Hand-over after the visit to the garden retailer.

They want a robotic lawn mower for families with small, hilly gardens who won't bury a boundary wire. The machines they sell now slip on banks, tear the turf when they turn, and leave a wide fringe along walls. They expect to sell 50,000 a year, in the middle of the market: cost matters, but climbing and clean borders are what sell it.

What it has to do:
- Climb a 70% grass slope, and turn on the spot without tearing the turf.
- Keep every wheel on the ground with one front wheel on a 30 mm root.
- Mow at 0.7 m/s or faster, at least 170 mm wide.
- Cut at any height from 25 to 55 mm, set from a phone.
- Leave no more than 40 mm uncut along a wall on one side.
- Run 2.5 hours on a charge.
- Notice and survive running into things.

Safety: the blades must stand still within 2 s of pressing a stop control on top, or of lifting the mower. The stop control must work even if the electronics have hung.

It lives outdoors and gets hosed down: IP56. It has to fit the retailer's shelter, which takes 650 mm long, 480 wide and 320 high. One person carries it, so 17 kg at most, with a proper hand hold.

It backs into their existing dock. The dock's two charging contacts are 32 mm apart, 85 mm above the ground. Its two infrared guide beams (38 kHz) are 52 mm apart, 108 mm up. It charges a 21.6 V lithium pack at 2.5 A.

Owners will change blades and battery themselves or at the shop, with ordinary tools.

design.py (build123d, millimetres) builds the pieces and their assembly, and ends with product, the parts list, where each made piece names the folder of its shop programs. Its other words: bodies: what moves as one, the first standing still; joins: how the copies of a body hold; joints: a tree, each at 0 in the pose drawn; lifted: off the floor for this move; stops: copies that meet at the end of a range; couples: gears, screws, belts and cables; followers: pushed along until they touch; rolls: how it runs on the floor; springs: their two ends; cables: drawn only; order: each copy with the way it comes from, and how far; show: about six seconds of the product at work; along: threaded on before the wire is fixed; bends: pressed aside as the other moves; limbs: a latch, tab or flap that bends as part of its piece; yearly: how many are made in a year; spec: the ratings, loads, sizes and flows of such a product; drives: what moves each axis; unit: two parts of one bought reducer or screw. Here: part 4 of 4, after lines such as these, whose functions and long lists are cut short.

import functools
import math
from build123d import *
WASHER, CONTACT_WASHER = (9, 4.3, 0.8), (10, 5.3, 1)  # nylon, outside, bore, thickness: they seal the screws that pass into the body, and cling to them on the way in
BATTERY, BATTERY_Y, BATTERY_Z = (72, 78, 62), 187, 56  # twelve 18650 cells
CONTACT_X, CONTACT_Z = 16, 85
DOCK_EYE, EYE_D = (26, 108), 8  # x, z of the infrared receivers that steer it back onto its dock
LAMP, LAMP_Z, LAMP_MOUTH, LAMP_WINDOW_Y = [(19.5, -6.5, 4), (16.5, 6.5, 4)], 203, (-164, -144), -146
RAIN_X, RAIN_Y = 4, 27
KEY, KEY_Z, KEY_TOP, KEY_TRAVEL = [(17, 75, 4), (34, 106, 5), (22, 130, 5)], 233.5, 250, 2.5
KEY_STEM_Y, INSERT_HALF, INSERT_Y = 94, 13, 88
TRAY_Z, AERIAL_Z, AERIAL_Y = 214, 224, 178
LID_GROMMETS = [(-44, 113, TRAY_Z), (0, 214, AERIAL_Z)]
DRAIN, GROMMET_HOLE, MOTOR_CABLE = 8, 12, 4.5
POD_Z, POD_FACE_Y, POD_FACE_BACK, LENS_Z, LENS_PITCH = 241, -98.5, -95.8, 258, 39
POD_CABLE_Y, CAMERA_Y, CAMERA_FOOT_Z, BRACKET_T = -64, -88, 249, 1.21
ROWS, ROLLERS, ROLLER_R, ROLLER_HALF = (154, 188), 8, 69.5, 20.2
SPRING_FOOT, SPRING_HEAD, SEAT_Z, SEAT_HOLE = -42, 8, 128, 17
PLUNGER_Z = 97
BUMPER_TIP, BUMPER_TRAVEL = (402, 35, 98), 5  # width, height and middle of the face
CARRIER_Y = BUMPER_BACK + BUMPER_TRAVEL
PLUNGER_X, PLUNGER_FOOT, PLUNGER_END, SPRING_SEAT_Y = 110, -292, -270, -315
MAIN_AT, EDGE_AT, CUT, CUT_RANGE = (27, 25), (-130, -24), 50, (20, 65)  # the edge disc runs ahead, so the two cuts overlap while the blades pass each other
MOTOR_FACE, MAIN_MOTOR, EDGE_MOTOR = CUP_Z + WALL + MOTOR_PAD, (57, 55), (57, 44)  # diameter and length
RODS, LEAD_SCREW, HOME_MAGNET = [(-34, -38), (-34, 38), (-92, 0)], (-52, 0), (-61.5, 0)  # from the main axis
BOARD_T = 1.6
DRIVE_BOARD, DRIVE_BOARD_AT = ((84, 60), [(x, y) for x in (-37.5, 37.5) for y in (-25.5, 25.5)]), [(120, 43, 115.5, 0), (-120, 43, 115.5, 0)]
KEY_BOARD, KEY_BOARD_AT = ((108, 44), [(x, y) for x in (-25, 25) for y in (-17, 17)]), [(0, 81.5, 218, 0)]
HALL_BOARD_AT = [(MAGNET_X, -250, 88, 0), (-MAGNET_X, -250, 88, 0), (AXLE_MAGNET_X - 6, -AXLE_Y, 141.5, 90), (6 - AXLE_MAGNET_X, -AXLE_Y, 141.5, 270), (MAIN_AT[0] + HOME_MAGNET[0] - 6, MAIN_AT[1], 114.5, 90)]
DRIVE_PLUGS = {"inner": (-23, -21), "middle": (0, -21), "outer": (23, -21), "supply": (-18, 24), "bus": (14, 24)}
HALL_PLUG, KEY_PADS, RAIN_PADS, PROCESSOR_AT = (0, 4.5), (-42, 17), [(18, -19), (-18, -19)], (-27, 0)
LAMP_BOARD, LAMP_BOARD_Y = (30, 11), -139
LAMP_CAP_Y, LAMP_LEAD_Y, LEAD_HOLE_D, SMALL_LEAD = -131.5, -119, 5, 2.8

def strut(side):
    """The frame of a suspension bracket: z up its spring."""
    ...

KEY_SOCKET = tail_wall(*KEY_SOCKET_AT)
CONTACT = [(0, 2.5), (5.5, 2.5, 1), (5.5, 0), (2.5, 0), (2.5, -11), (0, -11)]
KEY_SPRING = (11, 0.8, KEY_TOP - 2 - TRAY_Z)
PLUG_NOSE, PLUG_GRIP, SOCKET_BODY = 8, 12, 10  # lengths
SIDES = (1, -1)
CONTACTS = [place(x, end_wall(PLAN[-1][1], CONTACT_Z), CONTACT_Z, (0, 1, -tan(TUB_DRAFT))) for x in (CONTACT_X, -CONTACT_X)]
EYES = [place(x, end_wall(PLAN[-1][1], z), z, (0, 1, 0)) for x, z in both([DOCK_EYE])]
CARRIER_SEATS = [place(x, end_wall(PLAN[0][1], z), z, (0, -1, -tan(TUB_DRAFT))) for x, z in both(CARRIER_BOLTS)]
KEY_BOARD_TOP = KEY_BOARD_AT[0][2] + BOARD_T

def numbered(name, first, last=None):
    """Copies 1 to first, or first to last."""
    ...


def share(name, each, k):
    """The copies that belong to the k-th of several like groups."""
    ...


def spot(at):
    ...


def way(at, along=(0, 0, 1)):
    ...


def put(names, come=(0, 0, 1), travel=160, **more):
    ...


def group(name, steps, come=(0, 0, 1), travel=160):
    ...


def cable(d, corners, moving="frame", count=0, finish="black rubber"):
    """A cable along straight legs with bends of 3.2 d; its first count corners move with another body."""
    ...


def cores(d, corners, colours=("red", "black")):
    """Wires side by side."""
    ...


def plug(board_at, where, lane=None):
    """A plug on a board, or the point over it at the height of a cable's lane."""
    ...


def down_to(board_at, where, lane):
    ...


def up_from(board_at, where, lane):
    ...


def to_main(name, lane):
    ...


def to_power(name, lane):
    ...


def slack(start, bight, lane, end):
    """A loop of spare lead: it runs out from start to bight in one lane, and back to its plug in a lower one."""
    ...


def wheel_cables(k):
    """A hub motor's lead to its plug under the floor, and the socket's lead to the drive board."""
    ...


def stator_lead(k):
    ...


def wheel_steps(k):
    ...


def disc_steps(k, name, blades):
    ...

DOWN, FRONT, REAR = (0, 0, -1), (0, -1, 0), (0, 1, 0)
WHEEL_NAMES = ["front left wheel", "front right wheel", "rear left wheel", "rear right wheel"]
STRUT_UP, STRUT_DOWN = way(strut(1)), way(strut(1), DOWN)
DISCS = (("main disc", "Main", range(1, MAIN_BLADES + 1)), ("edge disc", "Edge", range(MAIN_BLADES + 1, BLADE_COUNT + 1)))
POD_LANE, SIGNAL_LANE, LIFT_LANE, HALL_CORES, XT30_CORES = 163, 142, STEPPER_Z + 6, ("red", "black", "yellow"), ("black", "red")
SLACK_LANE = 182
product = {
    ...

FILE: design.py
    "springs": [
        *[{"copy": f"Axle spring-{k}", "from": ["axle", spot(strut(side) * Pos(Z=SPRING_FOOT))], "to": ["frame", spot(strut(side) * Pos(Z=SPRING_HEAD))]} for k, side in enumerate(SIDES, 1)],
        *[{"copy": f"Bumper spring-{k}", "from": ["bumper", [side * PLUNGER_X, SPRING_SEAT_Y, PLUNGER_Z]], "to": ["frame", [side * PLUNGER_X, CARRIER_Y, PLUNGER_Z]]} for k, side in enumerate(SIDES, 1)],
        {"copy": "Key spring-1", "from": ["frame", [0, KEY_STEM_Y, TRAY_Z]], "to": ["stop key", [0, KEY_STEM_Y, TRAY_Z + KEY_SPRING[2]]]},
    ],
    "drives": [
        *[{"joint": wheel, "by": [f"Stator-{k}", f"Rotor-{k}"], "rated": 3.4, "peak": 5, "speed": 540} for k, wheel in enumerate(WHEEL_NAMES, 1)],
        {"joint": "main disc", "by": ["Main motor-1", "Main motor shaft-1"], "rated": 0.28, "peak": 0.35, "speed": 18000},
        {"joint": "edge disc", "by": ["Edge motor-1", "Edge motor shaft-1"], "rated": 0.1, "peak": 0.2, "speed": 21000},
        {"joint": "lift", "by": ["Lift stepper-1", "Lead screw-1"], "rated": 60, "peak": 80, "speed": 4},
    ],
    "rolls": {"along": [0, -1, 0], "wheels": [[wheel, *(share("Roller", 2 * ROLLERS, k) if k < 2 else [f"Tyre-{k - 1}"])] for k, wheel in enumerate(WHEEL_NAMES)]},
    # Rails. VBAT: the pack, 21.6 V (18 to 25.2), behind a 25 A fuse on the power board. The tail's contacts charge it with 2.5 A through a switch and a diode, if its thermistor allows.
    # VDRIVE: VBAT through a soft-start switch and the 30 A stop relay, to both drive boards and the lift's driver (0.5 A): 17 A rated, 25 A if all motors peak; their shunts hold the sum to 20 A.
    # 5 V, 3 A: the power board's converter, which the power key latches on and off. It feeds the relay's coil and the main board, which feeds the fill light and makes 3.3 V for cameras, Hall sensors and radios.
    # Left drive board: both left hub motors (2.2 A, peak 3.3) and the main cutter (5.1 A, peak 6.4). Right drive board: both right hub motors and the edge cutter (2.1 A, peak 4.2). These are at 70 to 80% efficiency.
    # The edge cutter has a bridge of its own and runs only on the lap along a border. It stands still while the lanes are mown, which are spaced for the main disc alone.
    # Each motor's cable carries three phases and its Hall sensors. Serial lines join the power and drive boards to the main board.
    # Stop: one of the key's switches opens the relay's coil, the other the soft-start switch. The disabling key's two links lie in the same two circuits. At rest the relay puts 1 ohm across VDRIVE, which brakes all motors through their bridges' diodes, with no controller:
    # the main disc stands after 1.5 s. As VDRIVE dies, a relay at each hub motor shorts its windings. There is no parking brake: on a slope of 20 degrees it then creeps at 30 mm/s.
    # Five linear Hall sensors read the bumper's two magnets, the axle's two and the lift's one; the controller learns their rest values, so no gap needs setting.
    # Lifted, the axle drops and both its fields halve, which stops the blades. On a steep climb the nose rises too; there the front motors still pull, and the blades stop as soon as they don't.
    # The key board's soldered lead takes both stop circuits, keys and rain studs to the power board. The lid's leads have slack to be plugged while it is held 100 over the tub.
    "cables": [
        *[lead for k in range(4) for lead in wheel_cables(k)],
        *[stator_lead(k) for k in range(4)],
        cable(MOTOR_CABLE, [(MAIN_AT[0] + 12, MAIN_AT[1], CUT + MOTOR_FACE + MAIN_MOTOR[1]), (MAIN_AT[0] + 12, MAIN_AT[1], 184), (84, -12, 172), *down_to(DRIVE_BOARD_AT[0], DRIVE_PLUGS["middle"], 172)], "carriage", 2),
        cable(MOTOR_CABLE, [(*EDGE_AT, CUT + MOTOR_FACE + EDGE_MOTOR[1]), (*EDGE_AT, 156), *down_to(DRIVE_BOARD_AT[1], DRIVE_PLUGS["middle"], 156)]),
        cable(3, [(MAIN_AT[0] + LEAD_SCREW[0], MAIN_AT[1] + 21.2, LIFT_LANE), (MAIN_AT[0] + LEAD_SCREW[0], 100, LIFT_LANE), *to_power("lift", LIFT_LANE)]),
        cable(2.5, [spot(KEY_SOCKET * Pos(Z=SOCKET_BODY)), *to_power("disabling key", 151)]),
        *[core for name, at in zip(("left", "right"), DRIVE_BOARD_AT) for core in cores(2.6, [*to_power(name, 156)[::-1], *down_to(at, DRIVE_PLUGS["supply"], 156)], XT30_CORES)],
        cable(2.5, [*up_from(DRIVE_BOARD_AT[0], DRIVE_PLUGS["bus"], SIGNAL_LANE), (108, -14, SIGNAL_LANE), *to_main("left", SIGNAL_LANE)]),
        cable(2.5, [*up_from(DRIVE_BOARD_AT[1], DRIVE_PLUGS["bus"], SIGNAL_LANE), (-80, -22, SIGNAL_LANE), *to_main("right", SIGNAL_LANE)]),
        *cores(2.6, [*to_power("main", 148)[::-1], (-78, 70, 148), (-78, -8, 148), *to_main("supply", 148)]),
        *cores(3.6, [(8, BATTERY_Y + 34, BATTERY_Z + BATTERY[2]), *slack((8, BATTERY_Y + 34), (30, 150), 198, to_power("battery", 172))], XT30_CORES),  # long enough to unplug the pack outside the hatch
        *cores(1, [(-8, BATTERY_Y + 28, BATTERY_Z + BATTERY[2]), *slack((-8, BATTERY_Y + 28), (-14, 144), 172, to_power("thermistor", 160))]),
        *[core for at, name, lane in zip(EYES, ("eye left", "eye right"), (166, 152))
          for core in cores(0.8, [spot(at * Pos(Z=-12)), (at.position.X, 234, DOCK_EYE[1]), (at.position.X, 234, lane), (-28, 212, lane), *to_power(name, lane)], HALL_CORES)],
        *[cable(2, [spot(at * Pos(Z=CONTACT[-1][1] + CONTACT_WASHER[2])), (at.position.X, 231, CONTACT_Z + 0.5), (at.position.X, 231, 146), *[Vector(c) + Vector(2 * side, 0) for c in to_power("charge", 146)]], finish=colour + " rubber")
          for at, side, colour in zip(CONTACTS, SIDES, ("black", "red"))],
        *cores(1.8, [plug(KEY_BOARD_AT[0], KEY_PADS, KEY_BOARD_TOP + 1.5), (*LID_GROMMETS[0][:2], KEY_BOARD_TOP + 1.5), *slack(LID_GROMMETS[0][:2], (-80, 166), 190, to_power("keys", 176))]),
        *[cable(1, [(side * RAIN_X, RAIN_Y + 1, 227), (side * RAIN_X, 38, 228.4), (side * 18, 52, 231), *down_to(KEY_BOARD_AT[0], pad, 231)]) for side, pad in zip(SIDES, RAIN_PADS)],
        *[cable(2, [(side * LENS_PITCH, CAMERA_Y + BRACKET_T + 7, LENS_Z), (side * LENS_PITCH, -71, LENS_Z), (side * 2.5, POD_CABLE_Y, LENS_Z), *slack((side * 2.5, POD_CABLE_Y), (side * 68, -48), SLACK_LANE, to_main(name, POD_LANE))])
          for side, name in zip(SIDES, ("camera left", "camera right"))],
        cable(2, [(0, CAMERA_Y + BRACKET_T + 7, LENS_Z), (0, POD_CABLE_Y, LENS_Z), *slack((0, POD_CABLE_Y), (42, -116), SLACK_LANE, to_main("camera", POD_LANE))]),
        cable(SMALL_LEAD, [(0, LAMP_BOARD_Y + BOARD_T, LAMP_Z), (0, LAMP_LEAD_Y, LAMP_Z), *slack((0, LAMP_LEAD_Y), (-50, -36), 171, to_main("lamp", 150))]),  # two cores in a round sheath, on which its two bushes seal
        *[core for at, side, name in zip(HALL_BOARD_AT, SIDES, ("bumper left", "bumper right"))
          for core in cores(0.8, [*up_from(at, HALL_PLUG, 126), (side * 6, -205, 143), (side * 6, -130, 143), *to_main(name, 143)], HALL_CORES)],
        *[core for at, name in zip(HALL_BOARD_AT[2:], ("axle left", "axle right")) for core in cores(0.8, [*up_from(at, HALL_PLUG, 156), *to_main(name, 156)], HALL_CORES)],
        *cores(0.8, [*up_from(HALL_BOARD_AT[4], HALL_PLUG, 134), *to_main("home", 134)], HALL_CORES),
        *[cable(1.2, [(x, AERIAL_Y + reach, z), (x, AERIAL_Y + 27, 228), (x / 16, LID_GROMMETS[1][1], 228), (x / 16, LID_GROMMETS[1][1], 186), (72, 100, 186), (72, -20, 166), *to_main(name, 150)])
          for x, reach, z, name in ((0, 22.5, 228, "satellite"), (32, 18, AERIAL_Z + 0.6, "mobile"), (-32, 18, AERIAL_Z + 0.6, "wifi"))],
    ],
    "order": [
        {"put": ["Tub-1"]},
        put(numbered("Insert M4", 7, 10) + numbered("Insert M5", 8) + ["Breather-1"], DOWN), put(numbered("Wheel socket", 4)), put(numbered("Socket nut", 4), DOWN), put("Key socket-1", way(KEY_SOCKET), 40), put("Socket nut-5", way(KEY_SOCKET, DOWN), 40), put(numbered("Dock eye", 2), REAR, 30),
        put(numbered("Contact washer", 2), way(CONTACTS[0]), 30), put(numbered("Charging contact", 2), way(CONTACTS[0]), 30), put(numbered("Contact nut", 2), way(CONTACTS[0], DOWN), 12),
        put("Bumper carrier-1", FRONT), put(numbered("Carrier bolt", 4), way(CARRIER_SEATS[0]), 40),
        put(numbered("Sealing washer", 25, 28), way(CARRIER_SEATS[0], DOWN), 10), put(numbered("Lock nut", 4), way(CARRIER_SEATS[0], DOWN), 10),
        put(numbered("Bumper spring", 2), FRONT), *group("bumper cover", [put("Bumper cover-1"), put(numbered("Magnet", 2), REAR)], FRONT),
        put(numbered("Plunger", 2), REAR, 40), put(numbered("Plunger screw", 2), REAR, 50),
        put(numbered("Hall board", 5)), put(numbered("Board screw", 17, 26)),
        put("Cup seal-1"), put("Seal ring-1"), put(numbered("Ring screw", 3)),
        put(numbered("Guide rod", 3)), put(numbered("Sealing washer", 29, 31), DOWN), put(numbered("Rod screw", 3), DOWN),
        *group("lift", [put(["Lift stepper-1", "Lead screw-1", "Lead nut-1"]), put("Lift bridge-1", DOWN), put(numbered("Stepper screw", 4), DOWN),
                        *group("cup", [put("Motor cup-1"), put(numbered("Guide bush", 2), DOWN), put([*numbered("Guide bush", 3, 4), "Magnet-3"])], DOWN), put(numbered("Lead nut screw", 2), DOWN)]),
        put(numbered("Bridge screw", 3)),
        put("Edge mount-1", DOWN), put(numbered("Guard screw", 3, 4), DOWN),
        put(numbered("Motor O-ring", 2)), put(["Main motor-1", "Main motor shaft-1"]), put("Disc shield-1", DOWN), put(numbered("Main motor screw", 4), DOWN),
        put(["Edge motor-1", "Edge motor shaft-1"]), put(numbered("Edge motor screw", 4), DOWN),
        put("Battery strap-1"), put(numbered("Strap screw", 2)),
        *group("main board", [put("Main board-1"), put("Vision processor-1"), put("Heat spreader-1")]),
        put([*numbered("Drive board", 2), "Power board-1"]), put(numbered("Board screw", 16)),
        *group("axle", [put("Front axle-1"), put("Pivot bush-1", REAR), put("Pivot bush-2", FRONT), put("Pivot yoke-1", DOWN), put("Pivot pin-1", FRONT), put(numbered("Axle boot", 2)), put(numbered("Axle magnet", 2)),
                        put(numbered("Spring seat", 2), STRUT_UP), put(numbered("Seat screw", 2), STRUT_UP)], DOWN),
        put("Skid plate-1", DOWN), put(numbered("Skid screw", 4), DOWN),
        put(numbered("Stub arm", 2), DOWN), put(numbered("Arm bolt", 8), DOWN),
        put("Gasket-1"),
        *group("top", [
            put("Lid-1"), put([*numbered("Insert M4", 6), *numbered("Lid grommet", 3), "Lead bush-6"]), put(numbered("Tie bar", 2), STRUT_DOWN), put("Side lens-1", (1, 0, 0)), put("Side lens-2", (-1, 0, 0)),
            put(["Satellite aerial-1", *numbered("Radio aerial", 2)]),
            *group("key board", [put("Key board-1"), *[put([f"Stop switch-{k}", f"Switch plunger-{k}"]) for k in (1, 2)]]), put(numbered("Board screw", 27, 30)),
            put([*numbered("Keypad", 2), "Key spring-1"]), *group("stop key", [put("Stop key-1"), put("Key insert-1")]),
            *group("shell", [put("Shell-1"), put(numbered("Rain stud", 2))]),  # the studs' leads are soldered to the key board before it is covered
            *group("rear cover", [put("Rear cover-1"), put(numbered("Light pipe", 4))]), put(numbered("Tail screw", 2)),
            put(numbered("Bracket", 2), STRUT_UP), put(numbered("Bracket bolt", 4), STRUT_UP),
            put(numbered("Winglet", 2), STRUT_DOWN), put(numbered("Winglet screw", 4), STRUT_DOWN), put(["Left fender-1", "Right fender-1"], STRUT_UP), put(numbered("Fender screw", 4), STRUT_UP),
            *group("nose panel", [put("Nose panel-1"), *group("lamp", [put("Lamp bezel-1"), put("Lamp window-1", FRONT)], FRONT), put("Lamp board-1", REAR), put("Lamp cap-1", REAR), put("Lead bush-5", REAR, 20)]),
            put(numbered("Sealing washer", 13, 24), DOWN), put(numbered("Panel screw", 12), DOWN),
            *group("pod", [put("Pod housing-1"), put("Pod window-1", FRONT), put(numbered("Pod light", 2)),
                           {"group": "cameras", "steps": [{"put": ["Camera bracket-1"]}, put(numbered("Camera", 3), REAR)]}, {"put": ["@cameras"], "path": [[0, 3.2, 0], [0, 0, 60]]},
                           put(numbered("Camera screw", 2)), put("Pod cap-1"), put(numbered("Pod screw", 2), DOWN), put("Pedestal-1", DOWN), put(numbered("Pod screw", 3, 6), DOWN)]),
            put(numbered("Pedestal screw", 4), travel=14), put(numbered("Axle spring", 2), STRUT_DOWN)]),
        put(numbered("Sealing washer", 12), DOWN), put(numbered("Lid screw", 12), DOWN),
        *[step for k in range(4) for step in wheel_steps(k)],
        put("Side guard-1", DOWN), put(numbered("Guard screw", 2), DOWN), put("Handle-1", (1, 0, 0)),
        *[step for k, (_, name, blades) in enumerate(DISCS) for step in disc_steps(k, f"{name} disc", blades)],
        put("Edge guard-1", DOWN), put(numbered("Cage screw", 4), DOWN),
        put("Battery-1", DOWN), *group("hatch", [put("Hatch-1"), put("Hatch seal-1")], DOWN), put(numbered("Hatch screw", 4), DOWN),
        put("Disabling key-1", way(KEY_SOCKET, DOWN), 30),
    ],
    "show": [
        {"move": {"lift": CUT_RANGE[1] - CUT}, "seconds": 0.6},
        {"move": {"lift": 0, "main disc": -360, "edge disc": -420}, "seconds": 0.6},
        {"move": {"roll": 225, "main disc": -1440, "edge disc": -1680}, "seconds": 1.2, "steady": True},
        {"move": {"lift": -22, "main disc": -2160}, "seconds": 0.8},
        {"move": {"roll": 450, "main disc": -3240}, "seconds": 1.2, "steady": True},
        {"move": {"bumper": BUMPER_TRAVEL, "main disc": -3600}, "seconds": 0.4},
        {"move": {"roll": 250, "bumper": 0, "main disc": -4320}, "seconds": 1},
        {"move": {"stop key": KEY_TRAVEL, "lift": 0}, "seconds": 0.6},
    ],
    "spec": {"size": [430, 584, 282], "grams": 15000, "volts": 21.6, "ip": 56, "run_hours": 2.5},
}
